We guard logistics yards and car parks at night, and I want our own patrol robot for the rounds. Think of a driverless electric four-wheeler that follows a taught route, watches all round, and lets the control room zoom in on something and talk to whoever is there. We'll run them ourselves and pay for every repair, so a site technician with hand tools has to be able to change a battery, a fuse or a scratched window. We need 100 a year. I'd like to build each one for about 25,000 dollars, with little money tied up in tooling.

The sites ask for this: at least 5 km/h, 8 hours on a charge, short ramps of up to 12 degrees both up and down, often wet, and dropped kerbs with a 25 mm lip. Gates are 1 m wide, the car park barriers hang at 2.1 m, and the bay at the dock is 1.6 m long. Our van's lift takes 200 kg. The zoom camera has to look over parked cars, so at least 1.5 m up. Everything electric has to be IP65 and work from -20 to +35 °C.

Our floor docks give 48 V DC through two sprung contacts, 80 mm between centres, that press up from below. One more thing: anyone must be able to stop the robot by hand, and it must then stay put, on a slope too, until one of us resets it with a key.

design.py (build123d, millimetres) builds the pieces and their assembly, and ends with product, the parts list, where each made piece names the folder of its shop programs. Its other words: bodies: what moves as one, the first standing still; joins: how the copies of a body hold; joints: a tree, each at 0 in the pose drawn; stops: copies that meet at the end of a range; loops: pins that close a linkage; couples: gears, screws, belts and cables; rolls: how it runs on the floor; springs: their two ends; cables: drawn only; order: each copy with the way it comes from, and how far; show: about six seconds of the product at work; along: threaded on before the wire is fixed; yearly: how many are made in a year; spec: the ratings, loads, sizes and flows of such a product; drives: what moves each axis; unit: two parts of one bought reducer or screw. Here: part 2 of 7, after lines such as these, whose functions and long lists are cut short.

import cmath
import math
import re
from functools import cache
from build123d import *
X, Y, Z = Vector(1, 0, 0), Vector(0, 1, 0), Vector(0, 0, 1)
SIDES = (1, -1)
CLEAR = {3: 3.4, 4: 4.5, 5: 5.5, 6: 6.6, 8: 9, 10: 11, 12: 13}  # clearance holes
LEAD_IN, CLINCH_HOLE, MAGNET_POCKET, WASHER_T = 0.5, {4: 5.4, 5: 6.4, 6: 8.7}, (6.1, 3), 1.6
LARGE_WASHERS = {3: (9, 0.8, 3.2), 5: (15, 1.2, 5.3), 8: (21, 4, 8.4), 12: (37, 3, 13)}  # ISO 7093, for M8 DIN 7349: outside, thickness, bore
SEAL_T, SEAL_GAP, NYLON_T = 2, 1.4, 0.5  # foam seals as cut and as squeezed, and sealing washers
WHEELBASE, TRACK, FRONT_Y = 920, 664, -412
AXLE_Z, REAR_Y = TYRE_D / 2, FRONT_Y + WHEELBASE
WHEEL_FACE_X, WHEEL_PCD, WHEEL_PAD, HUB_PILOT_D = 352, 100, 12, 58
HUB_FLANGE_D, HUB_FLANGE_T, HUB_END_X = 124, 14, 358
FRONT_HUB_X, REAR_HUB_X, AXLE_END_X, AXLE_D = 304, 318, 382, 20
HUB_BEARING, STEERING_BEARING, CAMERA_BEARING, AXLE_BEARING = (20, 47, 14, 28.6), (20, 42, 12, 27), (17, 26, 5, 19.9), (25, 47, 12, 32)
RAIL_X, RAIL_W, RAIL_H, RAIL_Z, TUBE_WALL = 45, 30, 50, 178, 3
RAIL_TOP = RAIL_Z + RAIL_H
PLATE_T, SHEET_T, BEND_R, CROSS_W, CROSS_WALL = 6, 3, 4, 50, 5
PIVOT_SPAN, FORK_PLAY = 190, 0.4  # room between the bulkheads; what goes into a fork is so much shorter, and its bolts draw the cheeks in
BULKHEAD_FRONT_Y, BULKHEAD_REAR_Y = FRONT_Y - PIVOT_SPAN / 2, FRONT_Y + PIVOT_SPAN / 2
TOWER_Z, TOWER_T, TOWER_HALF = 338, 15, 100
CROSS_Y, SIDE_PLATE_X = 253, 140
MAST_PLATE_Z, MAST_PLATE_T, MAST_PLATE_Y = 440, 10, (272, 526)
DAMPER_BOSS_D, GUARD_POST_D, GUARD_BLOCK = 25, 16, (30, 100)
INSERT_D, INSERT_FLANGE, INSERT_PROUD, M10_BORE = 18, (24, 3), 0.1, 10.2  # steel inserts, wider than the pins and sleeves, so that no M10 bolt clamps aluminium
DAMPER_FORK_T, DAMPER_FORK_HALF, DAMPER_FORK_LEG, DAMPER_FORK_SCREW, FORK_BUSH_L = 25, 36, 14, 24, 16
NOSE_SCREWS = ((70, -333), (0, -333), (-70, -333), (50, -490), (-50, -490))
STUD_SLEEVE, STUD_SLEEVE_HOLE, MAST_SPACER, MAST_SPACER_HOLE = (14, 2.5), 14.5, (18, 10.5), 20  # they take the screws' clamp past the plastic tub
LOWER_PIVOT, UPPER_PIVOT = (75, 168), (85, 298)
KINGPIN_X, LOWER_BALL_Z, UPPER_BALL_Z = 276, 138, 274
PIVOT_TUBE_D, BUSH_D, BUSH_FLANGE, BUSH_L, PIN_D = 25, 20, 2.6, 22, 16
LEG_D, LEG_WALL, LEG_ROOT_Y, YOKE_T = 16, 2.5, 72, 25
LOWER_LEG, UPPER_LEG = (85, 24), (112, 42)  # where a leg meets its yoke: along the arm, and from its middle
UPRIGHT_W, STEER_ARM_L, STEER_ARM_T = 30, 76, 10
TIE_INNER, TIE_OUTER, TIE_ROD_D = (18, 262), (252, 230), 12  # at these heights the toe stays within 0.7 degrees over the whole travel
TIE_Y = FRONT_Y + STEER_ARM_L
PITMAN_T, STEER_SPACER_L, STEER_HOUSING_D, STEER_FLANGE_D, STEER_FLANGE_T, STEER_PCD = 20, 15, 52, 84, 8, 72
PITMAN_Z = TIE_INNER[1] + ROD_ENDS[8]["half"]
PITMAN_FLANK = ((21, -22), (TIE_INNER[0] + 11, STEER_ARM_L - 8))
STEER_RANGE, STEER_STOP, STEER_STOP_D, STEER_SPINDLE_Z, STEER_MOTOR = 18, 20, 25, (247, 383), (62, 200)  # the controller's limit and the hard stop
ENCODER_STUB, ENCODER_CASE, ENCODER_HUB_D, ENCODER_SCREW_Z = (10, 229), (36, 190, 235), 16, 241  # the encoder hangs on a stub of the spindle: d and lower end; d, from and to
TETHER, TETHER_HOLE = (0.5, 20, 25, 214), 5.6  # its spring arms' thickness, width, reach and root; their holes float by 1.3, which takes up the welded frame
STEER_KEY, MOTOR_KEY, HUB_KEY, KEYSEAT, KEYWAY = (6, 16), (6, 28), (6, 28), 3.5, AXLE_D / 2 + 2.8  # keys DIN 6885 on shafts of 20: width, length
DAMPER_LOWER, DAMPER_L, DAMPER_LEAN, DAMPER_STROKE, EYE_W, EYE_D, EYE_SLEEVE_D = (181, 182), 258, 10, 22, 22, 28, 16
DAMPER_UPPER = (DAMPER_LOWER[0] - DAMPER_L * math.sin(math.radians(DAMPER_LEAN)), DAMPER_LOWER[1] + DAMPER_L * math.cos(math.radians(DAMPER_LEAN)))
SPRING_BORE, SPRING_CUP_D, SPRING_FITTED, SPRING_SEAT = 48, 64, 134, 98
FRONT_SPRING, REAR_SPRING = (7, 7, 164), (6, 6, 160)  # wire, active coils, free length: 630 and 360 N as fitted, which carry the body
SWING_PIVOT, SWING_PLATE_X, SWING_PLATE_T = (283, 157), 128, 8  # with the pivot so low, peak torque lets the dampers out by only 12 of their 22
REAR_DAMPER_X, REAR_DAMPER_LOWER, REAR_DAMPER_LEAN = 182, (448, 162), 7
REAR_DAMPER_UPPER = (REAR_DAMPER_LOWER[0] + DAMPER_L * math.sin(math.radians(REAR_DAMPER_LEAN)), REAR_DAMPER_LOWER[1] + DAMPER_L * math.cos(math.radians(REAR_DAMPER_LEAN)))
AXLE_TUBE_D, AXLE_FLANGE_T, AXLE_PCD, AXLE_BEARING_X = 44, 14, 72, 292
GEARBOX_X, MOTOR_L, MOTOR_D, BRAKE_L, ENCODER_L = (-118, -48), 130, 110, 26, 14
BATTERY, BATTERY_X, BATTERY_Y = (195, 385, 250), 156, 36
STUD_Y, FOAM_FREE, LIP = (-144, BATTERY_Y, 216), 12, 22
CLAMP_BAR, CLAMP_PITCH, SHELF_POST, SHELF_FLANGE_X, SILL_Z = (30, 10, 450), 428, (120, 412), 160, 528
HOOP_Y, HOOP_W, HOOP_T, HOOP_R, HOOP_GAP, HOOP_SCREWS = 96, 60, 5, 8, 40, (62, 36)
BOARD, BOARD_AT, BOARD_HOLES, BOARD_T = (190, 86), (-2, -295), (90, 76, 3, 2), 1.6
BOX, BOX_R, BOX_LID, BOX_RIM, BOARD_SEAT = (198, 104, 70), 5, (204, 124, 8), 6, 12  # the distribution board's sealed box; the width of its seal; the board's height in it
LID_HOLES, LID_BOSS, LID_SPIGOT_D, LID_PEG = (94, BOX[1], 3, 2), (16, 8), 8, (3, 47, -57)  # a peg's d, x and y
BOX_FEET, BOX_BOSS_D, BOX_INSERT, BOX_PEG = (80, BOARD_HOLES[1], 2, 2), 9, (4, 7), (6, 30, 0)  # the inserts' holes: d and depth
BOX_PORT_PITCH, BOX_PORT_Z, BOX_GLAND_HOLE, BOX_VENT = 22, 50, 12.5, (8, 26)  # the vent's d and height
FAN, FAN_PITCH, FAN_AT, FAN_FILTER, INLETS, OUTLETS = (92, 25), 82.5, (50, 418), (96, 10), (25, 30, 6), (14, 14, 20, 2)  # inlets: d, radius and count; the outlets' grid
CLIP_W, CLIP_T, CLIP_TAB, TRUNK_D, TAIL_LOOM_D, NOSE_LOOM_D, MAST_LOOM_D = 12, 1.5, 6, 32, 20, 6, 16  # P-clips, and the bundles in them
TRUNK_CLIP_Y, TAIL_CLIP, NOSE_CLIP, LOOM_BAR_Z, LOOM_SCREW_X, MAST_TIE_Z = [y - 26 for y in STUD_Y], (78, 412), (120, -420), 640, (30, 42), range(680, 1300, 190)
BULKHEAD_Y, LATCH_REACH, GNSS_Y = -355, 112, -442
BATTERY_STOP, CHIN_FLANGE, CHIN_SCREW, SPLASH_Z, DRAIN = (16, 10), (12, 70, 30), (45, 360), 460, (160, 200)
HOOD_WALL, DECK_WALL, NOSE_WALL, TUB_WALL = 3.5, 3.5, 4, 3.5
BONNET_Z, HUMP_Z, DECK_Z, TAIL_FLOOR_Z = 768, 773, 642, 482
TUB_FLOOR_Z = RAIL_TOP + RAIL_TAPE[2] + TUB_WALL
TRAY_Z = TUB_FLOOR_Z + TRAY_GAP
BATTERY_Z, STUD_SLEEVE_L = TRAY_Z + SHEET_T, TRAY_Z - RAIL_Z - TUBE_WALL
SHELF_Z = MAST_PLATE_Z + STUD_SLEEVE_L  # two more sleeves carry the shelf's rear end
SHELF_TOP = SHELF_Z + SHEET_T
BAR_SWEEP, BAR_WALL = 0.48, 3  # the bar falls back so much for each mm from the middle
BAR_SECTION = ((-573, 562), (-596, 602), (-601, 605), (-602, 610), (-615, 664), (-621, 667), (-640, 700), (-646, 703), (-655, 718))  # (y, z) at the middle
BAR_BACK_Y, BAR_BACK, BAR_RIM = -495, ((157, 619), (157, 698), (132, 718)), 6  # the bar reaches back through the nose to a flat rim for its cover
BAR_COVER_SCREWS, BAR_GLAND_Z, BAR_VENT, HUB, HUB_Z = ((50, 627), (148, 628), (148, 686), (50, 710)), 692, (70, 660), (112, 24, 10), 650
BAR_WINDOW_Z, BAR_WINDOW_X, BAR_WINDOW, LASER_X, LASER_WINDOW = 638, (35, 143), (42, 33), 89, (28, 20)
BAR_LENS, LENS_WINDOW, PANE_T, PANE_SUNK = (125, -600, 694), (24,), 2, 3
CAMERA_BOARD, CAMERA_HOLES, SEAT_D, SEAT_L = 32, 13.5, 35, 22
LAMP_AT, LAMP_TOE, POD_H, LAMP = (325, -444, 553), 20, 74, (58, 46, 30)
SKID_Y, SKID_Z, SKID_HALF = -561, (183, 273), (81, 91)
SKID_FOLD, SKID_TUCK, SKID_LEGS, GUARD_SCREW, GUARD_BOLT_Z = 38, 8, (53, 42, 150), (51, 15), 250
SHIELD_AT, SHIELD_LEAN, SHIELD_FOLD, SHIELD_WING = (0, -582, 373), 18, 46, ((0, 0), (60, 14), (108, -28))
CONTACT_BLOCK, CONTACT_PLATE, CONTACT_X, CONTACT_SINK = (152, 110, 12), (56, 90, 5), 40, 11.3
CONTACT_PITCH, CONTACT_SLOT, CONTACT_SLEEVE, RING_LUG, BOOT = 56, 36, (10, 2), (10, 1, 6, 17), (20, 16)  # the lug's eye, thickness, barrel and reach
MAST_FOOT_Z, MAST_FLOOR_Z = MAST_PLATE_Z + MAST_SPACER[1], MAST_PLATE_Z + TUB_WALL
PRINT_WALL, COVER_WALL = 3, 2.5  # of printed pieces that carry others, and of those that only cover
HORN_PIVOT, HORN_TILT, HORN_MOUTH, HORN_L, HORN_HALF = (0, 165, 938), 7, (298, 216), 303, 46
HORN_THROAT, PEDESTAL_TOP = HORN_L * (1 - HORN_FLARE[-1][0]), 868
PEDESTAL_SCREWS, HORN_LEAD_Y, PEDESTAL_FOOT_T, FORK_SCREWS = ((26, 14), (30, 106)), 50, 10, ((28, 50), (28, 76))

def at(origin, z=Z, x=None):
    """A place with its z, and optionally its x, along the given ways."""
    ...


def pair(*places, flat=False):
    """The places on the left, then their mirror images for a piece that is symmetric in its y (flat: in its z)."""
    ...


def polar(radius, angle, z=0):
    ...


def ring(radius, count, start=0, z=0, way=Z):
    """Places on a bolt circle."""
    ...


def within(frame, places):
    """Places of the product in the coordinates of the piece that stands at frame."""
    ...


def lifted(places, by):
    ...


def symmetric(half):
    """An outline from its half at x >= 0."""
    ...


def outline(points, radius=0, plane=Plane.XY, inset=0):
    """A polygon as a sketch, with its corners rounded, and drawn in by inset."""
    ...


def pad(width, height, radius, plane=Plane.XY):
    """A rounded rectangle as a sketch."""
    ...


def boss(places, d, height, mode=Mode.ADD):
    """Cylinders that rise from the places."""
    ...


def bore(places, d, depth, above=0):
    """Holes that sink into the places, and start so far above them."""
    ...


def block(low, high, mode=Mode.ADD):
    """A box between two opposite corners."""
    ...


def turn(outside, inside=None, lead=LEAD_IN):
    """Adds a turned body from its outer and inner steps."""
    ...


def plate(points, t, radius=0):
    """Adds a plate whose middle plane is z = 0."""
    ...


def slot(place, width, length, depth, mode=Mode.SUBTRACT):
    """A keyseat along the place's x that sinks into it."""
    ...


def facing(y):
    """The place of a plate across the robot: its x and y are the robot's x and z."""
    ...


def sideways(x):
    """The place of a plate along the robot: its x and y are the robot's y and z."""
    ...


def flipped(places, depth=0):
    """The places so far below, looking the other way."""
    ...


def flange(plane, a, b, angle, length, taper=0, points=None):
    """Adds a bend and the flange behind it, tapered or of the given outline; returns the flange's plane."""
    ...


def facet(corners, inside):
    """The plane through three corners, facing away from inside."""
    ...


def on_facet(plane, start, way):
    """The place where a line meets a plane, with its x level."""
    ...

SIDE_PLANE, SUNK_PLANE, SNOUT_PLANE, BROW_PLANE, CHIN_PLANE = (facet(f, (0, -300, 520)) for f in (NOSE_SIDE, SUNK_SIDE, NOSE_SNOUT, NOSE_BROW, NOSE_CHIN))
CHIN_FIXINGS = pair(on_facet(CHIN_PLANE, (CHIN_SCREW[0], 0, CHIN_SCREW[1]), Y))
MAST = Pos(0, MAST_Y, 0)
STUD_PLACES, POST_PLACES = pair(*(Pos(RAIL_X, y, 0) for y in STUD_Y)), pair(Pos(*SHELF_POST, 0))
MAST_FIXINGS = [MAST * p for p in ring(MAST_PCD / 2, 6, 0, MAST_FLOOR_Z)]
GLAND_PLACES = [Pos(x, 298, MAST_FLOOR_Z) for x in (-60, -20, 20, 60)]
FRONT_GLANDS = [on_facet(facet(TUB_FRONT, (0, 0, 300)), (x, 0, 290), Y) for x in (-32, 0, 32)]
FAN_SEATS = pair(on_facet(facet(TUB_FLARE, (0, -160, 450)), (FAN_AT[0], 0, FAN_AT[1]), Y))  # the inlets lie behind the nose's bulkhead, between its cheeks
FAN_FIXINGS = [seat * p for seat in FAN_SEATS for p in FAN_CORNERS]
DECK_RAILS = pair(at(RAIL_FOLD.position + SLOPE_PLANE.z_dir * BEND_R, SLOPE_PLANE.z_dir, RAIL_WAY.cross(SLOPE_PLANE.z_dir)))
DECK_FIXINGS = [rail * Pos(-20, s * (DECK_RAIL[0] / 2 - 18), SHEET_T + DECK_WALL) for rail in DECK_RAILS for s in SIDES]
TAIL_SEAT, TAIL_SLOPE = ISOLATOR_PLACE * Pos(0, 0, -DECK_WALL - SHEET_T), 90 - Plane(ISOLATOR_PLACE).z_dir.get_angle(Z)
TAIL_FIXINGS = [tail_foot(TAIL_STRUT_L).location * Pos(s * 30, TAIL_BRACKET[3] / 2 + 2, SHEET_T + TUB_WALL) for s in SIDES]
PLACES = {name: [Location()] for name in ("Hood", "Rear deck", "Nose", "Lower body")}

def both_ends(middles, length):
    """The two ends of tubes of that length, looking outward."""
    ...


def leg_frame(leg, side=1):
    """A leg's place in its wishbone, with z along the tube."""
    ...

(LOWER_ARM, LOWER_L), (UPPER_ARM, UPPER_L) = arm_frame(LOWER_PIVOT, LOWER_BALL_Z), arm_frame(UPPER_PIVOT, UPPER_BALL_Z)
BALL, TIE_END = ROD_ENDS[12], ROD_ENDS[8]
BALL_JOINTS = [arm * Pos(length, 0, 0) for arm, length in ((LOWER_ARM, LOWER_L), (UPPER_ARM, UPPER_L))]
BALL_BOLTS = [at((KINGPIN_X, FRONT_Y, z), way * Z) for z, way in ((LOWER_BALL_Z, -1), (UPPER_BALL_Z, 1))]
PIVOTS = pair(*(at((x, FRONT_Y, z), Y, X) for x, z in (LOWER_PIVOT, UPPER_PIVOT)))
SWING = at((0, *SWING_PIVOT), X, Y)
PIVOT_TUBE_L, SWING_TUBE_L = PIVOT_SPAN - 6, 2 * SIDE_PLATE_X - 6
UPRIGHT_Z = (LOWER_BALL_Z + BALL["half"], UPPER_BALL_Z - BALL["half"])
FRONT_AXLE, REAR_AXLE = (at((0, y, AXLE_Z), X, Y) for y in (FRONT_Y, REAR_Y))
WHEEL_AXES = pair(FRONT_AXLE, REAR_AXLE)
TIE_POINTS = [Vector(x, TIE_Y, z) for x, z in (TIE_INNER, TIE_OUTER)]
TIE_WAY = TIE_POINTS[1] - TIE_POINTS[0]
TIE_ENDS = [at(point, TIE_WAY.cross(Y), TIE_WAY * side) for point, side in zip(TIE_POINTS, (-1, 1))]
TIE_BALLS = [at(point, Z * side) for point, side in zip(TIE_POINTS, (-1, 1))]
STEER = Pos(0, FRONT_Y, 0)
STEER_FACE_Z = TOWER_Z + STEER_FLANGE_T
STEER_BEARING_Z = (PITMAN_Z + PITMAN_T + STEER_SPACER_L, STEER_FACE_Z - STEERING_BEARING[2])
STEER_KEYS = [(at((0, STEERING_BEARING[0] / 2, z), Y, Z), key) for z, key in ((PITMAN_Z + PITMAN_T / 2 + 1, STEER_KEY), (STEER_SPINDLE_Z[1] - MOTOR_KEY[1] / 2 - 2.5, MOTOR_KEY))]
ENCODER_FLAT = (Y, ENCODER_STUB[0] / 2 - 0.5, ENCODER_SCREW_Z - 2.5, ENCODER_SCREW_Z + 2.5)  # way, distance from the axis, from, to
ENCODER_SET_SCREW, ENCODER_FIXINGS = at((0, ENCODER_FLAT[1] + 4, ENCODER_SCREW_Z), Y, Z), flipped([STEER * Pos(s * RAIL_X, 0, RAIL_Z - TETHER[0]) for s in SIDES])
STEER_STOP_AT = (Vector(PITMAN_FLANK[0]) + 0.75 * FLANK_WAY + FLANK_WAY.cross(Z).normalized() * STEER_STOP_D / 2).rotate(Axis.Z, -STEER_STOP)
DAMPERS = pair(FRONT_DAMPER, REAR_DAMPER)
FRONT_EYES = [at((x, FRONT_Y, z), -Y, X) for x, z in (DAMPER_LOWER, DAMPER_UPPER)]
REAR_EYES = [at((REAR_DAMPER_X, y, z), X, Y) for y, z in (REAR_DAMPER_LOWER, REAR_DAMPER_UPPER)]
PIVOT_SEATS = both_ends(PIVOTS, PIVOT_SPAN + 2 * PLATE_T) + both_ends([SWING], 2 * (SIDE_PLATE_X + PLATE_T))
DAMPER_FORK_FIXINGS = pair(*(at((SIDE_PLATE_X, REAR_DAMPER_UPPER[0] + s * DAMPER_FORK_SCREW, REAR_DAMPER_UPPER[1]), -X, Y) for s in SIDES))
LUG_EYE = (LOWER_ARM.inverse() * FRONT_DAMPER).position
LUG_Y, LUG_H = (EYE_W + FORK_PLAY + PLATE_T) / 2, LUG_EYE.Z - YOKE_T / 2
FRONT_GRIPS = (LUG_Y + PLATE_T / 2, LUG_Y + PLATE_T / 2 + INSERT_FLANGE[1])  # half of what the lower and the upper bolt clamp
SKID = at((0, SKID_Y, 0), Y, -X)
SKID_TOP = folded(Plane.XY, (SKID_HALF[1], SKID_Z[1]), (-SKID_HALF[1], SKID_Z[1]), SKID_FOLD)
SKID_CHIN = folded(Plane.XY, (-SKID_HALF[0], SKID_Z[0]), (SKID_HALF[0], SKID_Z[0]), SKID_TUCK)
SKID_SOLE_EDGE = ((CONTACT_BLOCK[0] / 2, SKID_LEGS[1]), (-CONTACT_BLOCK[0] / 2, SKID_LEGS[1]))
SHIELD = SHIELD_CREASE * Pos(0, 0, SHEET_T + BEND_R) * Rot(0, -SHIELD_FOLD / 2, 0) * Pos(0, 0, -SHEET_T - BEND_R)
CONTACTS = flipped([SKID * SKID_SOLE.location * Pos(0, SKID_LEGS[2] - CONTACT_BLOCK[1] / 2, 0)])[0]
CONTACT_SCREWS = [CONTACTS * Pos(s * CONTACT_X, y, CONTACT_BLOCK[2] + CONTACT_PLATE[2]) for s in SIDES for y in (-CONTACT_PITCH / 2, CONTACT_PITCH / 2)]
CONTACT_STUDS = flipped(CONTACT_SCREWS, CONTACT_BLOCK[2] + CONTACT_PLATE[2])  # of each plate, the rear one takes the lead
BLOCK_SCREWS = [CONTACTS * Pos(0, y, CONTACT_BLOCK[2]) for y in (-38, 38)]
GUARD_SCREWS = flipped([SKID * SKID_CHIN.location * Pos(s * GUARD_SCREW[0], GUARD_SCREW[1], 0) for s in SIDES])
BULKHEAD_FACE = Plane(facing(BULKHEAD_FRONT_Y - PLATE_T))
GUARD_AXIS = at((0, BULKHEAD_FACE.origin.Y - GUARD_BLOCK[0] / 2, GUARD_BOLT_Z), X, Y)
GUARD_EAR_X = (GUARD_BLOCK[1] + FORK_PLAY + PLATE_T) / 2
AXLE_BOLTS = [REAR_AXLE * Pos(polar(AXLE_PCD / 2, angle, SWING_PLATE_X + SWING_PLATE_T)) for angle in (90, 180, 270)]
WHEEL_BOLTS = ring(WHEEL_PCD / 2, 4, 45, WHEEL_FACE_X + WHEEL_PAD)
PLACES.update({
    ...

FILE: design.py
    "Rear bulkhead": [facing(BULKHEAD_REAR_Y + PLATE_T / 2)],
    "Tower plate": [Pos(0, FRONT_Y, TOWER_Z - TOWER_T / 2)],
    "Tower lug": pair(*(facing(FRONT_Y + s * LUG_Y) for s in SIDES), flat=True),
    "Side plate": pair(sideways(SIDE_PLATE_X + PLATE_T / 2), flat=True),
    "Mast plate": [Pos(0, 0, MAST_PLATE_Z - MAST_PLATE_T / 2)],
    "Damper fork": pair(Pos(0, *REAR_DAMPER_UPPER), flat=True), "Fork bush": pair(REAR_EYES[1] * Pos(0, 0, EYE_W / 2)),
    "Heavy washer": DAMPER_FORK_FIXINGS, "Damper fork screw": lifted(DAMPER_FORK_FIXINGS, LARGE_WASHERS[8][1]),
    "Guard post": lifted(GUARD_SCREWS, -SHEET_T),
    "Pivot tube": PIVOTS, "Pivot pin": PIVOTS, "Swing tube": [SWING], "Swing pin": [SWING],
    "Bush": both_ends(PIVOTS, PIVOT_TUBE_L) + both_ends([SWING], SWING_TUBE_L),
    "Pivot insert": PIVOT_SEATS + both_ends(pair(FRONT_EYES[1]), 2 * LUG_Y + PLATE_T), "Pivot bolt": lifted(PIVOT_SEATS, INSERT_FLANGE[1]),
    "Lower leg": pair(*(LOWER_ARM * leg_frame(LOWER_LEG, s) for s in SIDES)),
    "Upper leg": pair(*(UPPER_ARM * leg_frame(UPPER_LEG, s) for s in SIDES)),
    "Lower yoke": pair(LOWER_ARM, flat=True),
    "Upper yoke": pair(UPPER_ARM, flat=True),
    "Damper lug": pair(*(LOWER_ARM * Pos(LUG_EYE) * facing(s * LUG_Y) for s in SIDES), flat=True),
    "Ball joint": pair(*BALL_JOINTS),
    "Ball joint nut": pair(*(p * at((-BALL["seat"], 0, 0), X, Y) for p in BALL_JOINTS)),
    "Joint ball": pair(*BALL_BOLTS),
    "Safety washer": pair(*lifted(BALL_BOLTS, BALL["half"])), "Ball bolt": pair(*lifted(BALL_BOLTS, BALL["half"] + LARGE_WASHERS[12][1])),
    "Upright": pair(Pos(KINGPIN_X, FRONT_Y, 0)),
    "Steering arm": pair(Pos(0, 0, TIE_OUTER[1] - TIE_END["half"] - STEER_ARM_T / 2), flat=True),
    "Stub axle": pair(FRONT_AXLE), "Front hub": pair(FRONT_AXLE), "Rear hub": pair(REAR_AXLE),
    "Stub washer": pair(*flipped([FRONT_AXLE], UPRIGHT_W / 2 - KINGPIN_X)),
    "Hub bearing inner": pair(*(FRONT_AXLE * Pos(0, 0, x) for x in (FRONT_HUB_X, HUB_END_X - HUB_BEARING[2]))),
    "Hub spacer": pair(FRONT_AXLE * Pos(0, 0, FRONT_HUB_X + HUB_BEARING[2])),
    "Hub key": pair(REAR_AXLE * at((AXLE_D / 2 - KEYSEAT, 0, (REAR_HUB_X + HUB_END_X) / 2), X, Z)),
    "Hub washer": lifted(WHEEL_AXES, HUB_END_X), "Hub nut": lifted(WHEEL_AXES, HUB_END_X + 3), "Hub cap": lifted(WHEEL_AXES, WHEEL_FACE_X + WHEEL_PAD),
    "Wheel": lifted(WHEEL_AXES, TRACK / 2), "Tyre": lifted(WHEEL_AXES, TRACK / 2),
    "Wheel bolt": [axis * p for axis in WHEEL_AXES for p in WHEEL_BOLTS],
    "Steering housing": [STEER], "Steering spindle": [STEER], "Pitman arm": [STEER * Pos(0, 0, PITMAN_Z + PITMAN_T / 2)],
    "Steering bearing inner": [STEER * Pos(0, 0, z) for z in STEER_BEARING_Z],
    "Steering spacer": [STEER * Pos(0, 0, z - STEER_SPACER_L) for z in STEER_BEARING_Z],
    **{name: [STEER * place * Pos(0, 0, -KEYSEAT)] for name, (place, _) in zip(("Steering key", "Motor key"), STEER_KEYS)},
    "Steering stop": pair(STEER * Pos(STEER_STOP_AT + Z * (PITMAN_Z + 2))),
    "Pitman washer": flipped([STEER], -PITMAN_Z), "Pitman nut": flipped([STEER], 3 - PITMAN_Z),
    "Steering motor": [STEER * Pos(0, 0, STEER_FACE_Z)], "Steering output": [STEER * Pos(0, 0, STEER_FACE_Z)],
    "Steering screw": [STEER * p for p in ring(STEER_PCD / 2, 4, 45, STEER_FACE_Z + STEER_FLANGE_T)],
    "Steering encoder": [STEER], "Encoder hub": [STEER], "Encoder set screw": [STEER * ENCODER_SET_SCREW],
    "Encoder washer": ENCODER_FIXINGS, "Encoder screw": lifted(ENCODER_FIXINGS, LARGE_WASHERS[3][1]),
    "Tie rod": pair(at(TIE_POINTS[0], TIE_WAY, TIE_WAY.cross(Y))),
    "Tie rod end": pair(*TIE_ENDS), "Tie rod nut": pair(*(p * at((-TIE_END["seat"], 0, 0), X, Y) for p in TIE_ENDS)),
    "Tie ball": pair(*TIE_BALLS), "Tie bolt": pair(*lifted(TIE_BALLS, TIE_END["half"])),
    "Damper body": DAMPERS, "Damper rod": DAMPERS, "Spring collar": DAMPERS,
    "Front spring": lifted(DAMPERS[::2], SPRING_SEAT), "Rear spring": lifted(DAMPERS[1::2], SPRING_SEAT),
    "Eye sleeve": pair(*FRONT_EYES, *REAR_EYES),
    "Front damper bolt": pair(*(eye * Pos(0, 0, grip) for eye, grip in zip(FRONT_EYES, FRONT_GRIPS))),
    "Front damper nut": pair(*(flipped([eye], grip)[0] for eye, grip in zip(FRONT_EYES, FRONT_GRIPS))),
    "Damper washer": pair(REAR_EYES[0] * Pos(0, 0, EYE_W / 2)),
    "Rear damper bolt": pair(*(eye * Pos(0, 0, EYE_W / 2 + under) for eye, under in zip(REAR_EYES, (2, FORK_BUSH_L)))),
    "Swing plate": pair(sideways(SWING_PLATE_X + SWING_PLATE_T / 2), flat=True),
    "Damper boss": pair(REAR_EYES[0] * Pos(0, 0, -EYE_W / 2)),
    "Axle bolt": pair(*AXLE_BOLTS),
    **{name: [REAR_AXLE] for name in ("Axle case", "Drive motor", "Drive rotor", "Brake", "Drive encoder", "Countershaft", "Differential", "Left half shaft", "Right half shaft")},
    "Axle bearing": [REAR_AXLE * Pos(0, 0, x) for x in (AXLE_BEARING_X, GEARBOX_X[1] - 6, GEARBOX_X[0] - 6, -AXLE_BEARING_X - AXLE_BEARING[2])],
    "Axle seal": pair(REAR_AXLE * Pos(0, 0, AXLE_BEARING_X + AXLE_BEARING[2])),
    "Skid plate": [SKID], "Shield": [SHIELD],
    "Guard block": [GUARD_AXIS], "Guard ear": pair(sideways(GUARD_EAR_X), flat=True), "Guard bolt": pair(GUARD_AXIS * Pos(0, 0, GUARD_EAR_X + PLATE_T / 2)),
    "Guard screw": GUARD_SCREWS,
    "Contact block": [CONTACTS * Pos(0, 0, CONTACT_BLOCK[2] / 2)],
    "Contact plate": [CONTACTS * Pos(s * CONTACT_X, 0, CONTACT_BLOCK[2] + CONTACT_PLATE[2] / 2) for s in SIDES],
    "Contact screw": CONTACT_SCREWS, "Contact sleeve": lifted(CONTACT_STUDS, -CONTACT_BLOCK[2]), "Contact washer": CONTACT_STUDS,
    "Ring lug": lifted(CONTACT_STUDS[::2], LARGE_WASHERS[5][1]), "Terminal boot": CONTACT_STUDS[::2], "Nut cap": CONTACT_STUDS[1::2],
    "Contact nut": [p * Pos(0, 0, LARGE_WASHERS[5][1] + RING_LUG[1] * (k % 2 == 0)) for k, p in enumerate(CONTACT_STUDS)],
    "Block washer": BLOCK_SCREWS, "Block screw": lifted(BLOCK_SCREWS, WASHER_T), "Block nut": flipped(BLOCK_SCREWS, CONTACT_BLOCK[2] + SHEET_T),
    "Bulkhead screw": [Pos(*spot, TOWER_Z + SHEET_T) for spot in NOSE_SCREWS],
})
PLACES.update({
    "Hub bearing outer": PLACES["Hub bearing inner"], "Steering bearing outer": PLACES["Steering bearing inner"],
    "Stub nut": lifted(PLACES["Stub washer"], 3),
})


def seen_from(piece, *names):
    """The places of the named copies in the coordinates of the piece's first copy."""
    return within(PLACES[piece][0], [p for name in names for p in PLACES[name]])


# Frame

def box_tube(width, height, wall, start, end):
    extrude(pad(width, height, wall + 1, Plane.XY.offset(start)), end - start)
    extrude(pad(width - 2 * wall, height - 2 * wall, 1, Plane.XY.offset(start)), end - start, mode=Mode.SUBTRACT)


def make_rail():
    with BuildPart() as rail:
        box_tube(RAIL_W, RAIL_H, TUBE_WALL, 0, CROSS_Y - BULKHEAD_FRONT_Y)
        bore(within(PLACES["Rail"][0], lifted(STUD_PLACES, RAIL_TOP)), STUD_SLEEVE_HOLE, TUBE_WALL)
        bore(seen_from("Rail", "Rail bolt"), CLEAR[8], TUBE_WALL)
        bore(seen_from("Rail", "Encoder washer"), 3, TETHER[0] + TUBE_WALL)
    return rail.part


def make_cross_tube():
    """Its thick wall keeps it square where the rails' ends bend it."""
    with BuildPart() as tube:
        box_tube(CROSS_W, RAIL_H, CROSS_WALL, -SIDE_PLATE_X, SIDE_PLATE_X)
        bore([at((0, -RAIL_H / 2, 0), -Y)], CLEAR[6], CROSS_WALL)  # vent
    return tube.part


def bulkhead():
    plate(symmetric([(92, 146), (102, UPPER_PIVOT[1]), (100, 314), (78, TOWER_Z)]), PLATE_T, 6)
    bore(pair(*(Pos(*pivot, PLATE_T) for pivot in (LOWER_PIVOT, UPPER_PIVOT))), INSERT_D, 2 * PLATE_T)


def make_front_bulkhead():
    with BuildPart() as wall:
        bulkhead()
    return wall.part


def make_rear_bulkhead():
    with BuildPart() as wall:
        bulkhead()
        for side in SIDES:
            extrude(pad(RAIL_W + 0.4, RAIL_H + 0.4, 4, Plane((side * RAIL_X, RAIL_Z + RAIL_H / 2, 0))), PLATE_T, both=True, mode=Mode.SUBTRACT)
        bore([Pos(0, RAIL_Z + RAIL_H / 2, PLATE_T), Pos(0, 280, PLATE_T)], 44, 2 * PLATE_T)  # cable ways
    return wall.part


def make_tower_plate():
    with BuildPart() as tower:
        Box(2 * TOWER_HALF, PIVOT_SPAN, TOWER_T)
        bore([Pos(0, 0, TOWER_T)], STEER_HOUSING_D + 0.3, 2 * TOWER_T)
        bore(seen_from("Tower plate", "Steering screw"), 5, 40)
        bore(seen_from("Tower plate", "Bulkhead screw"), 6, 30)
    return tower.part


def make_tower_lug():
    x, z = DAMPER_UPPER
    with BuildPart() as lug:
        plate([(44, TOWER_Z), (96, TOWER_Z), (98, z - 20), (x + 17, z - 15), (x + 17, z + 17), (84, z + 17), (56, z - 14)], PLATE_T, 3)
        bore([Pos(x, z, PLATE_T)], INSERT_D, 2 * PLATE_T)
    return lug.part


def make_side_plate():
    (front, back), (py, pz), top = MAST_PLATE_Y, SWING_PIVOT, MAST_PLATE_Z - PLATE_T  # the weld lies below the mast plate's face
    with BuildPart() as side:
        plate([(CROSS_Y - 3, RAIL_Z - 3), (py - 17, pz - 18), (py + 19, pz - 18), (335, 300), (450, 385), (back, 405), (back, top), (front, top)], PLATE_T, 4)
        bore([Pos(py, pz, PLATE_T)], INSERT_D, 2 * PLATE_T)
        bore(seen_from("Side plate", "Heavy washer")[:2], CLEAR[8], PLATE_T)
        bore([Pos(325, 380, PLATE_T)], 60, 2 * PLATE_T)
    return side.part


def make_mast_plate():
    with BuildPart() as top:
        plate(symmetric([(SIDE_PLATE_X, y) for y in MAST_PLATE_Y]), MAST_PLATE_T)
        bore([MAST * Pos(0, 0, MAST_PLATE_T)], 110, 2 * MAST_PLATE_T)
        bore(within(PLACES["Mast plate"][0], MAST_FIXINGS + lifted(POST_PLACES, MAST_FLOOR_Z)), 8, 20)
        bore(within(PLACES["Mast plate"][0], GLAND_PLACES), 16, 20)  # M16 x 1.5 for cable glands
    return top.part


def post(d, length, thread, depth):
    """Adds a piece of bar that ends at z = 0, tapped from there."""
    boss([Pos(0, 0, -length)], d, length)
    bore([Location()], thread, depth)


def make_damper_fork():
    """Holds a rear damper's upper eye in double shear; its bush slides in the outer leg, so that the bolt clamps the eye's sleeve without bending the fork."""
    foot, inner, gap, reach = SIDE_PLATE_X + PLATE_T, REAR_DAMPER_X - EYE_W / 2, REAR_DAMPER_X + EYE_W / 2 + 1, EYE_D / 2 + 3
    outer, half = gap + DAMPER_FORK_LEG, DAMPER_FORK_HALF
    with BuildPart() as fork:
        plate([(foot, -half), (inner, -half), (inner, reach), (gap, reach), (gap, -reach), (outer, -reach), (outer, half), (foot, half)], DAMPER_FORK_T, 2)
        bore([at((foot, 0, 0), -X)], 10, inner - foot)
        bore([at((outer, 0, 0), X)], EYE_SLEEVE_D, DAMPER_FORK_LEG)
        bore([at((foot, s * DAMPER_FORK_SCREW, 0), -X) for s in SIDES], 8, 20)
    return fork.part


def make_guard_post():
    with BuildPart() as stud:
        post(GUARD_POST_D, 60, 6, 20)
        split(bisect_by=Plane(PLACES["Guard post"][0].inverse() * BULKHEAD_FACE.location))
    return stud.part


def make_guard_block():
    side, length = GUARD_BLOCK
    with BuildPart() as bar:
        Box(side, side, length)
        bore(both_ends([Location()], length), 8, 24)
    return bar.part


def make_steering_stop():
    with BuildPart() as stop:
        boss([Location()], STEER_STOP_D, TOWER_Z - TOWER_T - PITMAN_Z - 2)
    return stop.part


# Wishbones, knuckles and hubs

def pivot_tube(length):
    with BuildPart() as tube:
        turn((-length / 2, PIVOT_TUBE_D, length / 2), (-length / 2, PIVOT_TUBE_D - 2 * TUBE_WALL, length / 2), 0)
        bore(both_ends([Location()], length), BUSH_D, BUSH_L + 2)
    return tube.part


def make_pivot_tube():
    return pivot_tube(PIVOT_TUBE_L)


def make_swing_tube():
    return pivot_tube(SWING_TUBE_L)


def tapped_bar(d, start, end, thread, depth, lead=0):
    with BuildPart() as bar:
        turn((start, d, end), None, lead)
        bore([Pos(0, 0, end), at((0, 0, start), -Z)], thread, depth)
    return bar.part


PIVOT_PIN, SWING_PIN = (((-half, PIN_D, half), None, LEAD_IN) for half in ((PIVOT_SPAN - FORK_PLAY) / 2, SIDE_PLATE_X - FORK_PLAY / 2))


def pivot_pin(steps):
    (start, d, end), _, lead = steps
    return tapped_bar(d, start, end, 10, 28, lead)


def make_pivot_pin():
    return pivot_pin(PIVOT_PIN)


def make_swing_pin():
    return pivot_pin(SWING_PIN)


def make_tie_rod():
    return tapped_bar(TIE_ROD_D, TIE_END["seat"], TIE_WAY.length - TIE_END["seat"], 8, 26)


BUSH = ((-BUSH_L, BUSH_D + 0.1, 0, PIVOT_TUBE_D + 1, BUSH_FLANGE), (-BUSH_L, PIN_D + 0.2, BUSH_FLANGE))
PIVOT_INSERT = ((-PLATE_T - INSERT_PROUD, INSERT_D + 0.04, 0, *INSERT_FLANGE), (-PLATE_T - INSERT_PROUD, M10_BORE, INSERT_FLANGE[1]), 0.3)
FORK_BUSH = ((0, EYE_SLEEVE_D - 0.05, FORK_BUSH_L), (0, M10_BORE, FORK_BUSH_L), 0.3)
STUB_AXLE = ((KINGPIN_X - 39, 16, KINGPIN_X - UPRIGHT_W / 2 + 1, AXLE_D - 0.03, KINGPIN_X + UPRIGHT_W / 2, 28, FRONT_HUB_X, AXLE_D - 0.01, HUB_END_X - 1, 16, AXLE_END_X), None)
HUB_OUTSIDE = (HUB_PILOT_D + 2, WHEEL_FACE_X - HUB_FLANGE_T, HUB_FLANGE_D, WHEEL_FACE_X, HUB_PILOT_D - 0.1, HUB_END_X)
FRONT_HUB = ((FRONT_HUB_X, *HUB_OUTSIDE), (FRONT_HUB_X, HUB_BEARING[1] - 0.02, FRONT_HUB_X + HUB_BEARING[2], 41, HUB_END_X - HUB_BEARING[2], HUB_BEARING[1] - 0.02, HUB_END_X))
REAR_HUB = ((REAR_HUB_X, 42, *HUB_OUTSIDE[1:]), (REAR_HUB_X, AXLE_D, HUB_END_X))
HUB_SPACER = ((0, 28, HUB_END_X - FRONT_HUB_X - 2 * HUB_BEARING[2]), (0, AXLE_D + 0.5, HUB_END_X - FRONT_HUB_X - 2 * HUB_BEARING[2]))
STEERING_SPACER = ((0, 26, STEER_SPACER_L), (0, STEERING_BEARING[0] + 0.5, STEER_SPACER_L))
STEERING_HOUSING = ((STEER_BEARING_Z[0], STEER_HOUSING_D, TOWER_Z, STEER_FLANGE_D, STEER_FACE_Z),
                    (STEER_BEARING_Z[0], STEERING_BEARING[1] - 0.01, STEER_BEARING_Z[0] + STEERING_BEARING[2], 37, STEER_BEARING_Z[1], STEERING_BEARING[1] - 0.01, STEER_FACE_Z))
STEERING_SPINDLE = ((ENCODER_STUB[1], ENCODER_STUB[0] - 0.02, STEER_SPINDLE_Z[0], 16, PITMAN_Z + 1, STEERING_BEARING[0] - 0.01, STEER_FACE_Z, 26, STEER_FACE_Z + 3, STEERING_BEARING[0] - 0.01, STEER_SPINDLE_Z[1]), None)


def turned(steps):
    with BuildPart() as body:
        turn(*steps)
    return body.part


def make_bush():
    return turned(BUSH)


def make_pivot_insert():
    return turned(PIVOT_INSERT)


def make_fork_bush():
    return turned(FORK_BUSH)


def make_stub_axle():
    return turned(STUB_AXLE)


def make_hub_spacer():
    return turned(HUB_SPACER)


def make_steering_spacer():
    return turned(STEERING_SPACER)


def make_front_hub():
    with BuildPart() as hub:
        turn(*FRONT_HUB)
        bore(WHEEL_BOLTS, 10, WHEEL_PAD + HUB_FLANGE_T)
    return hub.part


def keyway(width, reach, way=X):
    """Cuts a keyway through a hub, out to reach from its axis."""
    with Locations(at(way * reach / 2, Z, way)):
        Box(reach, width, 1000, mode=Mode.SUBTRACT)

def make_rear_hub():
    with BuildPart() as hub:
        turn(*REAR_HUB)
        keyway(HUB_KEY[0], KEYWAY)
        bore(WHEEL_BOLTS, 10, WHEEL_PAD + HUB_FLANGE_T)
    return hub.part


def wishbone_leg(leg):
    arm = leg_frame(leg).inverse()
    with BuildPart() as tube:
        turn((LEG_D / 4, LEG_D, 2 * leg[0]), (LEG_D / 4, LEG_D - 2 * LEG_WALL, 2 * leg[0]), 0)
        split(bisect_by=Plane(arm * at((leg[0], 0, 0), -X)))
        boss([arm * at((0, 0, 0), Y)], PIVOT_TUBE_D, PIVOT_SPAN, Mode.SUBTRACT)
    return tube.part


def make_lower_leg():
    return wishbone_leg(LOWER_LEG)


def make_upper_leg():
    return wishbone_leg(UPPER_LEG)


def yoke(leg, length):
    """Adds the block that joins a wishbone's legs, tapped for the ball joint."""
    nose, half = length - BALL["seat"], leg[1] + 14
    plate([(leg[0], -half), (leg[0] + 10, -half), (nose, -14), (nose, 14), (leg[0] + 10, half), (leg[0], half)], YOKE_T, 3)
    bore([at((nose, 0, 0), X)], BALL["shank"], 34)


def make_lower_yoke():
    with BuildPart() as body:
        yoke(LOWER_LEG, LOWER_L)
    return body.part


def make_upper_yoke():
    with BuildPart() as body:
        yoke(UPPER_LEG, UPPER_L)
        bore([Pos(88, 0, YOKE_T)], 80, 2 * YOKE_T)  # room for the spring
    return body.part


def make_damper_lug():
    with BuildPart() as lug:
        with BuildSketch() as side:
            add(outline(symmetric([(15, -LUG_H), (13, 13)])))
            fillet(side.vertices().group_by(Axis.Y)[-1], 11)
            Circle(10.3 / 2, mode=Mode.SUBTRACT)
        extrude(amount=PLATE_T / 2, both=True)
    return lug.part


def make_upright():
    with BuildPart() as upright:
        block((-UPRIGHT_W / 2, -UPRIGHT_W / 2, UPRIGHT_Z[0]), (UPRIGHT_W / 2, UPRIGHT_W / 2, UPRIGHT_Z[1]))
        bore([at((0, 0, z), way * Z) for z, way in zip(UPRIGHT_Z, (-1, 1))], 12, 28)
        bore([at((UPRIGHT_W / 2, 0, AXLE_Z), X)], AXLE_D, UPRIGHT_W)
    return upright.part


def make_steering_arm():
    root, inner, x = FRONT_Y + UPRIGHT_W / 2, KINGPIN_X - UPRIGHT_W / 2, TIE_OUTER[0]
    with BuildPart() as arm:
        with BuildSketch() as top:
            add(outline([(inner, root), (inner + UPRIGHT_W, root), (x + 10, TIE_Y + 12), (x - 16, TIE_Y + 12), (inner, root + 14)]))
            fillet(top.vertices().group_by(Axis.Y)[-1], 7)
        extrude(amount=STEER_ARM_T / 2, both=True)
        bore([Pos(x, TIE_Y, STEER_ARM_T)], 8, 2 * STEER_ARM_T)
    return arm.part


# Steering

def make_steering_housing():
    with BuildPart() as housing:
        turn(*STEERING_HOUSING)
        bore(seen_from("Steering housing", "Steering screw"), CLEAR[5], 2 * STEER_FLANGE_T)
    return housing.part


def make_steering_spindle():
    with BuildPart() as spindle:
        turn(*STEERING_SPINDLE)
        for place, key in STEER_KEYS:
            slot(place, *key, KEYSEAT)
        flat(*ENCODER_FLAT)
    return spindle.part


def make_pitman_arm():
    with BuildPart() as arm:
        plate(symmetric([*PITMAN_FLANK, (PITMAN_FLANK[1][0], STEER_ARM_L + 11)]), PITMAN_T, 9)
        bore([Pos(0, 0, PITMAN_T)], STEERING_BEARING[0], 2 * PITMAN_T)
        keyway(STEER_KEY[0], KEYWAY, Y)
        bore(pair(Pos(TIE_INNER[0], STEER_ARM_L, PITMAN_T)), 8, 2 * PITMAN_T)
    return arm.part


# Rear swing frame and springs

def make_swing_plate():
    (py, pz), (dy, dz) = SWING_PIVOT, REAR_DAMPER_LOWER
    with BuildPart() as side:
        plate([(py - 19, pz - 18), (dy, dz - 20), (REAR_Y + 24, AXLE_Z - 54), (REAR_Y + 24, AXLE_Z + 54), (REAR_Y - 20, AXLE_Z + 54), (py + 30, pz + 17.5), (py - 19, pz + 17.5)], SWING_PLATE_T, 10)
        with BuildSketch(Plane((REAR_Y + 40, AXLE_Z, 0))):
            SlotCenterToCenter(80, AXLE_TUBE_D + 0.4)
        extrude(amount=SWING_PLATE_T, both=True, mode=Mode.SUBTRACT)
        bore([Pos(py, pz, SWING_PLATE_T)], PIVOT_TUBE_D + 0.3, 2 * SWING_PLATE_T)
        bore([Pos(398, 180, SWING_PLATE_T)], 36, 2 * SWING_PLATE_T)
        bore(within(PLACES["Swing plate"][0], AXLE_BOLTS), CLEAR[8], SWING_PLATE_T)
    return side.part


def make_damper_boss():
    length = REAR_DAMPER_X - EYE_W / 2 - SWING_PLATE_X - SWING_PLATE_T
    with BuildPart() as stud:
        post(DAMPER_BOSS_D, length, 10, length)
    return stud.part


def coil_spring(wire):
    return turned(((0, SPRING_BORE + 2 * wire, SPRING_FITTED), (0, SPRING_BORE, SPRING_FITTED), 0))


def make_front_spring():
    return coil_spring(FRONT_SPRING[0])


def make_rear_spring():
    return coil_spring(REAR_SPRING[0])


# Guard and charging contacts

def make_skid_plate():
    (low, high), (narrow, wide) = SKID_Z, SKID_HALF
    with BuildPart() as skid:
        extrude(outline(symmetric([(narrow, low), (wide, high)])), SHEET_T, dir=Z)
        flange(Plane.XY, (wide, high), (-wide, high), SKID_FOLD, SKID_LEGS[0])
        flange(Plane.XY, (-narrow, low), (narrow, low), SKID_TUCK, SKID_LEGS[1], narrow - CONTACT_BLOCK[0] / 2)
        flange(SKID_CHIN, *SKID_SOLE_EDGE, 90 - SKID_TUCK, SKID_LEGS[2])
        bore(within(SKID, GUARD_SCREWS), CLEAR[6], SHEET_T)
        bore([SKID_CHIN.location * Pos(0, GUARD_SCREW[1] + 10, SHEET_T)], CLEAR[5], SHEET_T)  # drain
        bore(within(SKID, BLOCK_SCREWS), CLEAR[6], CONTACT_BLOCK[2] + SHEET_T)
        for stud in within(SKID, CONTACT_STUDS[::2]):  # slots that keep the steel off the terminals, and drain to the rear
            extrude(pad(CONTACT_SLOT, 2 * CONTACT_PITCH + CONTACT_SLOT, CONTACT_SLOT / 3, Plane(stud)), SHEET_T, mode=Mode.SUBTRACT)
    return skid.part


def make_shield():
    seat = Plane(SHIELD.inverse() * SKID * SKID_TOP.location)
    foot = [(x, max(on_facet(seat, (x, 0, z), Y).position.Y for z in (0, SHEET_T)) + 0.1) for x in (SHIELD_WING[-1][0], 0)]
    wing, middle = [*SHIELD_WING, *foot], foot[1][1] / 2
    with BuildPart() as shield:
        extrude(outline(wing), SHEET_T, dir=Z)
        flange(Plane.XY, (0, 0), foot[1], SHIELD_FOLD, 0, points=[(y - middle, x) for x, y in wing])
    return shield.part


def make_guard_ear():
    root, (_, y, z) = SKID_Y + SHEET_T, GUARD_AXIS.position
    with BuildPart() as ear:
        with BuildSketch() as side:
            add(outline([(root, z - 19), (y + 12, z - 12), (y + 12, z + 12), (root, z + 19)]))
            fillet(side.vertices().group_by(Axis.X)[-1], 10)
        extrude(amount=PLATE_T / 2, both=True)
        bore([Pos(y, z, PLATE_T)], CLEAR[8], 2 * PLATE_T)
    return ear.part


def make_contact_block():
    with BuildPart() as body:
        extrude(pad(*CONTACT_BLOCK[:2], 8), CONTACT_BLOCK[2] / 2, both=True)
        bore(seen_from("Contact block", "Contact screw"), CONTACT_SLEEVE[0] + 0.5, 20)
        bore(seen_from("Contact block", "Block screw"), CLEAR[6], 20)
    return body.part


def make_contact_sleeve():
    """Takes the nut's clamp past the plastic, and the current with it."""
    d, wall = CONTACT_SLEEVE
    return turned(((0, d, CONTACT_BLOCK[2]), (0, d - 2 * wall, CONTACT_BLOCK[2]), 0))


def make_contact_plate():
    with BuildPart() as contact:
        extrude(pad(*CONTACT_PLATE[:2], 6), CONTACT_PLATE[2] / 2, both=True)
        with Locations(*seen_from("Contact plate", "Contact screw")[:2]):
            CounterSinkHole(CLEAR[5] / 2, CONTACT_SINK / 2, CONTACT_PLATE[2], 90)
    return contact.part


# Terminals take one cable each: M8 studs for lugs of 16 mm2, M5 studs for 4 mm2, both drawn with their rubber boots on, and screw-locked plugs. Their d, pitch and height
STUD_8, STUD_5, PLUG_12, PLUG_8 = (18, 26, 12), (12, 18, 10), (15, 20, 10), (10, 14, 8)
# Equipment on the shelf: size, (x, y, turn), depth of the cooling fins, terminals
EQUIPMENT = {
    "Amplifier": ((110, 58, 38), (-231, -198, 0), 12, {PLUG_12: "input power horn"}),
    "Router": ((58, 120, 30), (236, -198, 90), 0, {PLUG_8: "power wifi mobile", PLUG_12: "navigation camera video intercom"}),
    "Inertial sensor": ((34, 44, 20), (38, -105, 0), 0, {PLUG_8: "data"}),
    "Navigation computer": ((170, 110, 55), (185, -285, 0), 20, {
        PLUG_8: "lights right_front right_side satellite left_front left_side positioning laser left_stereo right_stereo left_rear right_rear",
        PLUG_12: "power bar status inertial can left_battery right_battery network"}),
    "Video computer": ((150, 110, 55), (-180, -285, 0), 20, {PLUG_12: "audio network head power"}),
    "Contactor": ((56, 72, 56), (120, 326, 0), 0, {STUD_8: "out in", PLUG_8: "coil"}),
    "Main fuse": ((34, 78, 26), (38, 167, 0), 0, {STUD_8: "in out"}),
    "Fuse block": ((44, 116, 24), (82, 263, 90), 0, {STUD_8: "contactor isolator", STUD_5: "precharge charger converter"}),
    "Minus bar": ((44, 116, 16), (-82, 263, -90), 0, {STUD_8: "battery controller", STUD_5: "charger converter earth"}),
    "Motor controller": ((132, 108, 34), (-162, 343, 0), 12, {PLUG_12: "logic can steering angle stop brake precharge encoder", STUD_8: "minus plus motor_minus motor_plus"}),
    "Safety relay": ((58, 92, 40), (90, -198, 90), 0, {PLUG_8: "status reset stop coil power drives brake_in brake_out nose_stop"}),
    "Precharge resistor": ((30, 54, 16), (-38, 155, 0), 0, {PLUG_8: "in out"}),
    "Converter": ((58, 92, 34), (-90, -198, 90), 12, {STUD_5: "plus minus", PLUG_12: "out enable"}),
    "Charger": ((160, 108, 56), (208, 346, 90), 24, {STUD_5: "plus minus dock_minus dock_plus"}),
}
FIN_PITCH, SOCKET = 8, (11, 12, 6)  # the socket is the zoom camera's
BOARD_ROWS = (("video", "amplifier", "right_fan", "left_fan", "right_lamp", "left_lamp", "lights", "navigation"), ("supply", "controller", "head", "camera", "intercom", "relay", "", "router"))
BOARD_PLUGS = {name: Pos(20 * (k - 3.5), 33 * side) for side, row in zip((-1, 1), BOARD_ROWS) for k, name in enumerate(row) if name}
BOX_PLACE = Pos(*BOARD_AT, SHELF_TOP)
BOX_PORTS = {name: BOX_PLACE * at((BOX_PORT_PITCH * (k - (len(names) - 1) / 2), side * BOX[1] / 2, BOX_PORT_Z), side * Y, Z)  # a gland for each lead, in the wall beside its plug
             for side, row in zip((-1, 1), BOARD_ROWS) for names in [[name for name in row if name]] for k, name in enumerate(names)}
SUPPLY_PORT, LOAD_PORTS = BOX_PORTS["supply"], [port for name, port in BOX_PORTS.items() if name != "supply"]
BOX_BREATHER = BOX_PLACE * at((0, BOX[1] / 2, BOX_VENT[1]), Y, X)
BOX_PEGS, LID_PEGS = ([Pos(s * x, y) for s in SIDES] for _, x, y in (BOX_PEG, LID_PEG))
BOX_FIXINGS, BOARD_FIXINGS, LID_FIXINGS = (lifted([BOX_PLACE * p for p in GridLocations(*grid).locations], z)
                                           for grid, z in ((BOX_FEET, 0), (BOARD_HOLES, BOARD_SEAT), (LID_HOLES, BOX[2] + SEAL_GAP)))

NOSE_BULKHEAD = at((0, BULKHEAD_Y, 0), Y, -X)
LATCH_EDGE = [(s * 200, BONNET_Z - HOOD_WALL - SHEET_T - BEND_R) for s in SIDES]
POD_EDGE = [(on_facet(SIDE_PLANE.offset(-NOSE_WALL - SHEET_T - BEND_R), (0, BULKHEAD_Y - BEND_R, z), X).position.X, z) for z in (LAMP_AT[2] - 34, LAMP_AT[2] + 34)]
CHIN_EDGE = [tuple(on_facet(CHIN_PLANE.offset(-NOSE_WALL - SHEET_T - BEND_R), (x, 0, TOWER_Z + SHEET_T + BEND_R), Y).position)[:2] for x in CHIN_FLANGE[:2]]
SPLASH_SCREWS = pair(at((70, BULKHEAD_Y + SHEET_T, SPLASH_Z - 20), Y, X))
HOOP_H = HUMP_Z - HOOD_WALL - SHELF_TOP
SHELF, UNIT_PLACES = Pos(0, 0, SHELF_Z), {name: Pos(x, y, SHELF_TOP) * Rot(0, 0, angle) for name, (_, (x, y, angle), _, _) in EQUIPMENT.items()}
SHELF_FIXINGS = pair(at((SHELF_FLANGE_X, BULKHEAD_Y, SHELF_TOP + BEND_R + LIP / 2), -Y, X))
CLAMP_FIXINGS = pair(*(Pos(BATTERY_X, BATTERY_Y + s * CLAMP_PITCH / 2, SHELF_TOP) for s in SIDES))
FRONT_LEADS, FAN_LEADS = [Pos(gland.position.X, -222, SHELF_TOP) for gland in FRONT_GLANDS], [facing(BULKHEAD_Y) * Pos(x, 484) for x in (-28, -FAN_AT[0])]
CLIPS = {  # the bundle's d, and places on the sheet under it, with x toward the screw
    "Trunk clip": (TRUNK_D, [at((0, y, SHELF_TOP), Z, -X) for y in TRUNK_CLIP_Y]),
    "Tail clip": (TAIL_LOOM_D, pair(Pos(*TAIL_CLIP, SHELF_TOP))), "Nose clip": (NOSE_LOOM_D, pair(Pos(*NOSE_CLIP, SPLASH_Z + SHEET_T)))}
LAMPS = [at((s * LAMP_AT[0], *LAMP_AT[1:]), polar(1, s * LAMP_TOE - 90), polar(1, s * LAMP_TOE)) for s in SIDES]
BAR_FACE = facet([(0, *BAR_SECTION[3]), (0, *BAR_SECTION[4]), (1, BAR_SECTION[3][0] + BAR_SWEEP, BAR_SECTION[3][1])], (0, 0, BAR_WINDOW_Z))
BAR_WINDOWS, BAR_LASERS = (pair(*(on_facet(BAR_FACE, (x, 0, BAR_WINDOW_Z), Y) for x in xs)) for xs in (BAR_WINDOW_X, (LASER_X,)))
BAR_LENSES = pair(at(BAR_LENS, -Y, X))
BAR_SEAT = at((0, BAR_BACK_Y, 0), Y, -X)
BAR_COVER = BAR_SEAT * Pos(0, 0, SEAL_GAP)
BAR_COVER_FIXINGS = [BAR_COVER * Pos(s * x, z, SHEET_T) for x, z in BAR_COVER_SCREWS for s in SIDES]
BAR_GLAND, BAR_BREATHER, HUB_PLACE = BAR_COVER * Pos(0, BAR_GLAND_Z, SHEET_T), BAR_COVER * Pos(*BAR_VENT, SHEET_T), facing(BAR_BACK_Y + SEAL_GAP) * Pos(0, HUB_Z)
HUB_SOCKETS = lifted(GridLocations(12, 0, 9, 1).locations, HUB[2])
HORN = Pos(HORN_PIVOT) * Rot(90 - HORN_TILT, 0, 0)
FORK_X, FORK_SEAT = HORN_HALF + SHEET_T, Pos(0, 0, PEDESTAL_TOP)
FORK_FIXINGS = [p for spot in FORK_SCREWS for p in pair(FORK_SEAT * Pos(spot))]


def sensor_screws(places):
    """The two screws behind each camera or laser board."""
    return flipped([p * Pos(s * CAMERA_HOLES, 0, 0) for p in places for s in SIDES], BOARD_T)


def unit_screws(size):
    """On the floor of a pocket at each end of a case, open from above."""
    return [Pos(0, s * (size[1] / 2 - 6), SHEET_T) for s in SIDES]


PLACES.update({
    "Battery tray": [Pos(0, 0, TRAY_Z)], "Shelf": [SHELF], "Hoop": [Pos(0, HOOP_Y, SHELF_TOP)], "Nose bulkhead": [NOSE_BULKHEAD],
    "Battery": pair(Pos(BATTERY_X, BATTERY_Y, BATTERY_Z)),
    "Battery clamp": pair(at((BATTERY_X, BATTERY_Y, SHELF_TOP + CLAMP_BAR[1] / 2), -Y, X)), "Clamp screw": lifted(CLAMP_FIXINGS, CLAMP_BAR[1]),
    "Foam strip": pair(Pos(BATTERY_X, BATTERY_Y, SHELF_TOP - FOAM_FREE / 2)),
    "Stud sleeve": lifted(STUD_PLACES, RAIL_Z + TUBE_WALL) + lifted(POST_PLACES, MAST_PLATE_Z), "Rail bolt": flipped(STUD_PLACES, -RAIL_Z),
    "Shelf screw": lifted(STUD_PLACES, SHELF_TOP), "Post screw": lifted(POST_PLACES, SHELF_TOP), "Flange screw": SHELF_FIXINGS,
    "Rail tape": pair(*(Pos(RAIL_X, (a + b) / 2, RAIL_TOP) for a, b in zip(STUD_Y, STUD_Y[1:]))),
    "Foam washer": lifted(lifted(STUD_PLACES, TUB_FLOOR_Z) + MAST_FIXINGS, -1),
    "Fan": flipped(FAN_SEATS, TUB_WALL), "Fan filter": FAN_SEATS, "Fan screw": lifted(FAN_FIXINGS, SHEET_T), "Fan nut": flipped(FAN_FIXINGS, TUB_WALL + FAN[1]),
    **{name: places for name, (_, places) in CLIPS.items()},
    "Clip screw": [p * Pos(d / 2 + CLIP_T + CLIP_TAB, 0, SHEET_T) for d, places in CLIPS.values() for p in places],
    "Battery stop": [at((0, y, z), X, Y) for z in (BATTERY_Z + BATTERY_STOP[1] / 2, SHELF_Z - BATTERY_STOP[1] / 2) for y in STUD_Y],
    "Pillar": lifted(STUD_PLACES, BATTERY_Z + BATTERY_STOP[1]),
    "Deck rail": DECK_RAILS, "Deck washer": DECK_FIXINGS, "Deck screw": lifted(DECK_FIXINGS, 1),
    "Tail bracket": [TAIL_SEAT], "Sonar bracket": [Pos(0, 0, TAIL_FLOOR_Z - SHEET_T)], "Tail screw": lifted(TAIL_FIXINGS, SHEET_T),
    "Chin bracket": [Pos(0, 0, TOWER_Z)], "Chin washer": CHIN_FIXINGS, "Chin screw": lifted(CHIN_FIXINGS, 1),
    "Splash floor": [Pos(0, 0, SPLASH_Z)], "Splash screw": SPLASH_SCREWS,
    **{name: [place] for name, place in UNIT_PLACES.items()},
    "Unit screw": [UNIT_PLACES[name] * p for name, (size, _, _, _) in EQUIPMENT.items() for p in unit_screws(size)],
    "Distribution board": lifted([BOX_PLACE], BOARD_SEAT), "Distribution box": [BOX_PLACE], "Box seal": lifted([BOX_PLACE], BOX[2]), "Box lid": lifted([BOX_PLACE], BOX[2] + SEAL_GAP),
    "Box insert": flipped(BOX_FIXINGS) + BOARD_FIXINGS + LID_FIXINGS, "Box screw": flipped(BOX_FIXINGS, SHEET_T), "Lid screw": lifted(LID_FIXINGS, SHEET_T),
    "Box gland": LOAD_PORTS, "Box gland nut": flipped(LOAD_PORTS, PRINT_WALL),
    "Hoop screw": flipped([Pos(0, HOOP_Y, SHELF_Z) * p for p in GridLocations(*HOOP_SCREWS, 2, 2).locations]),
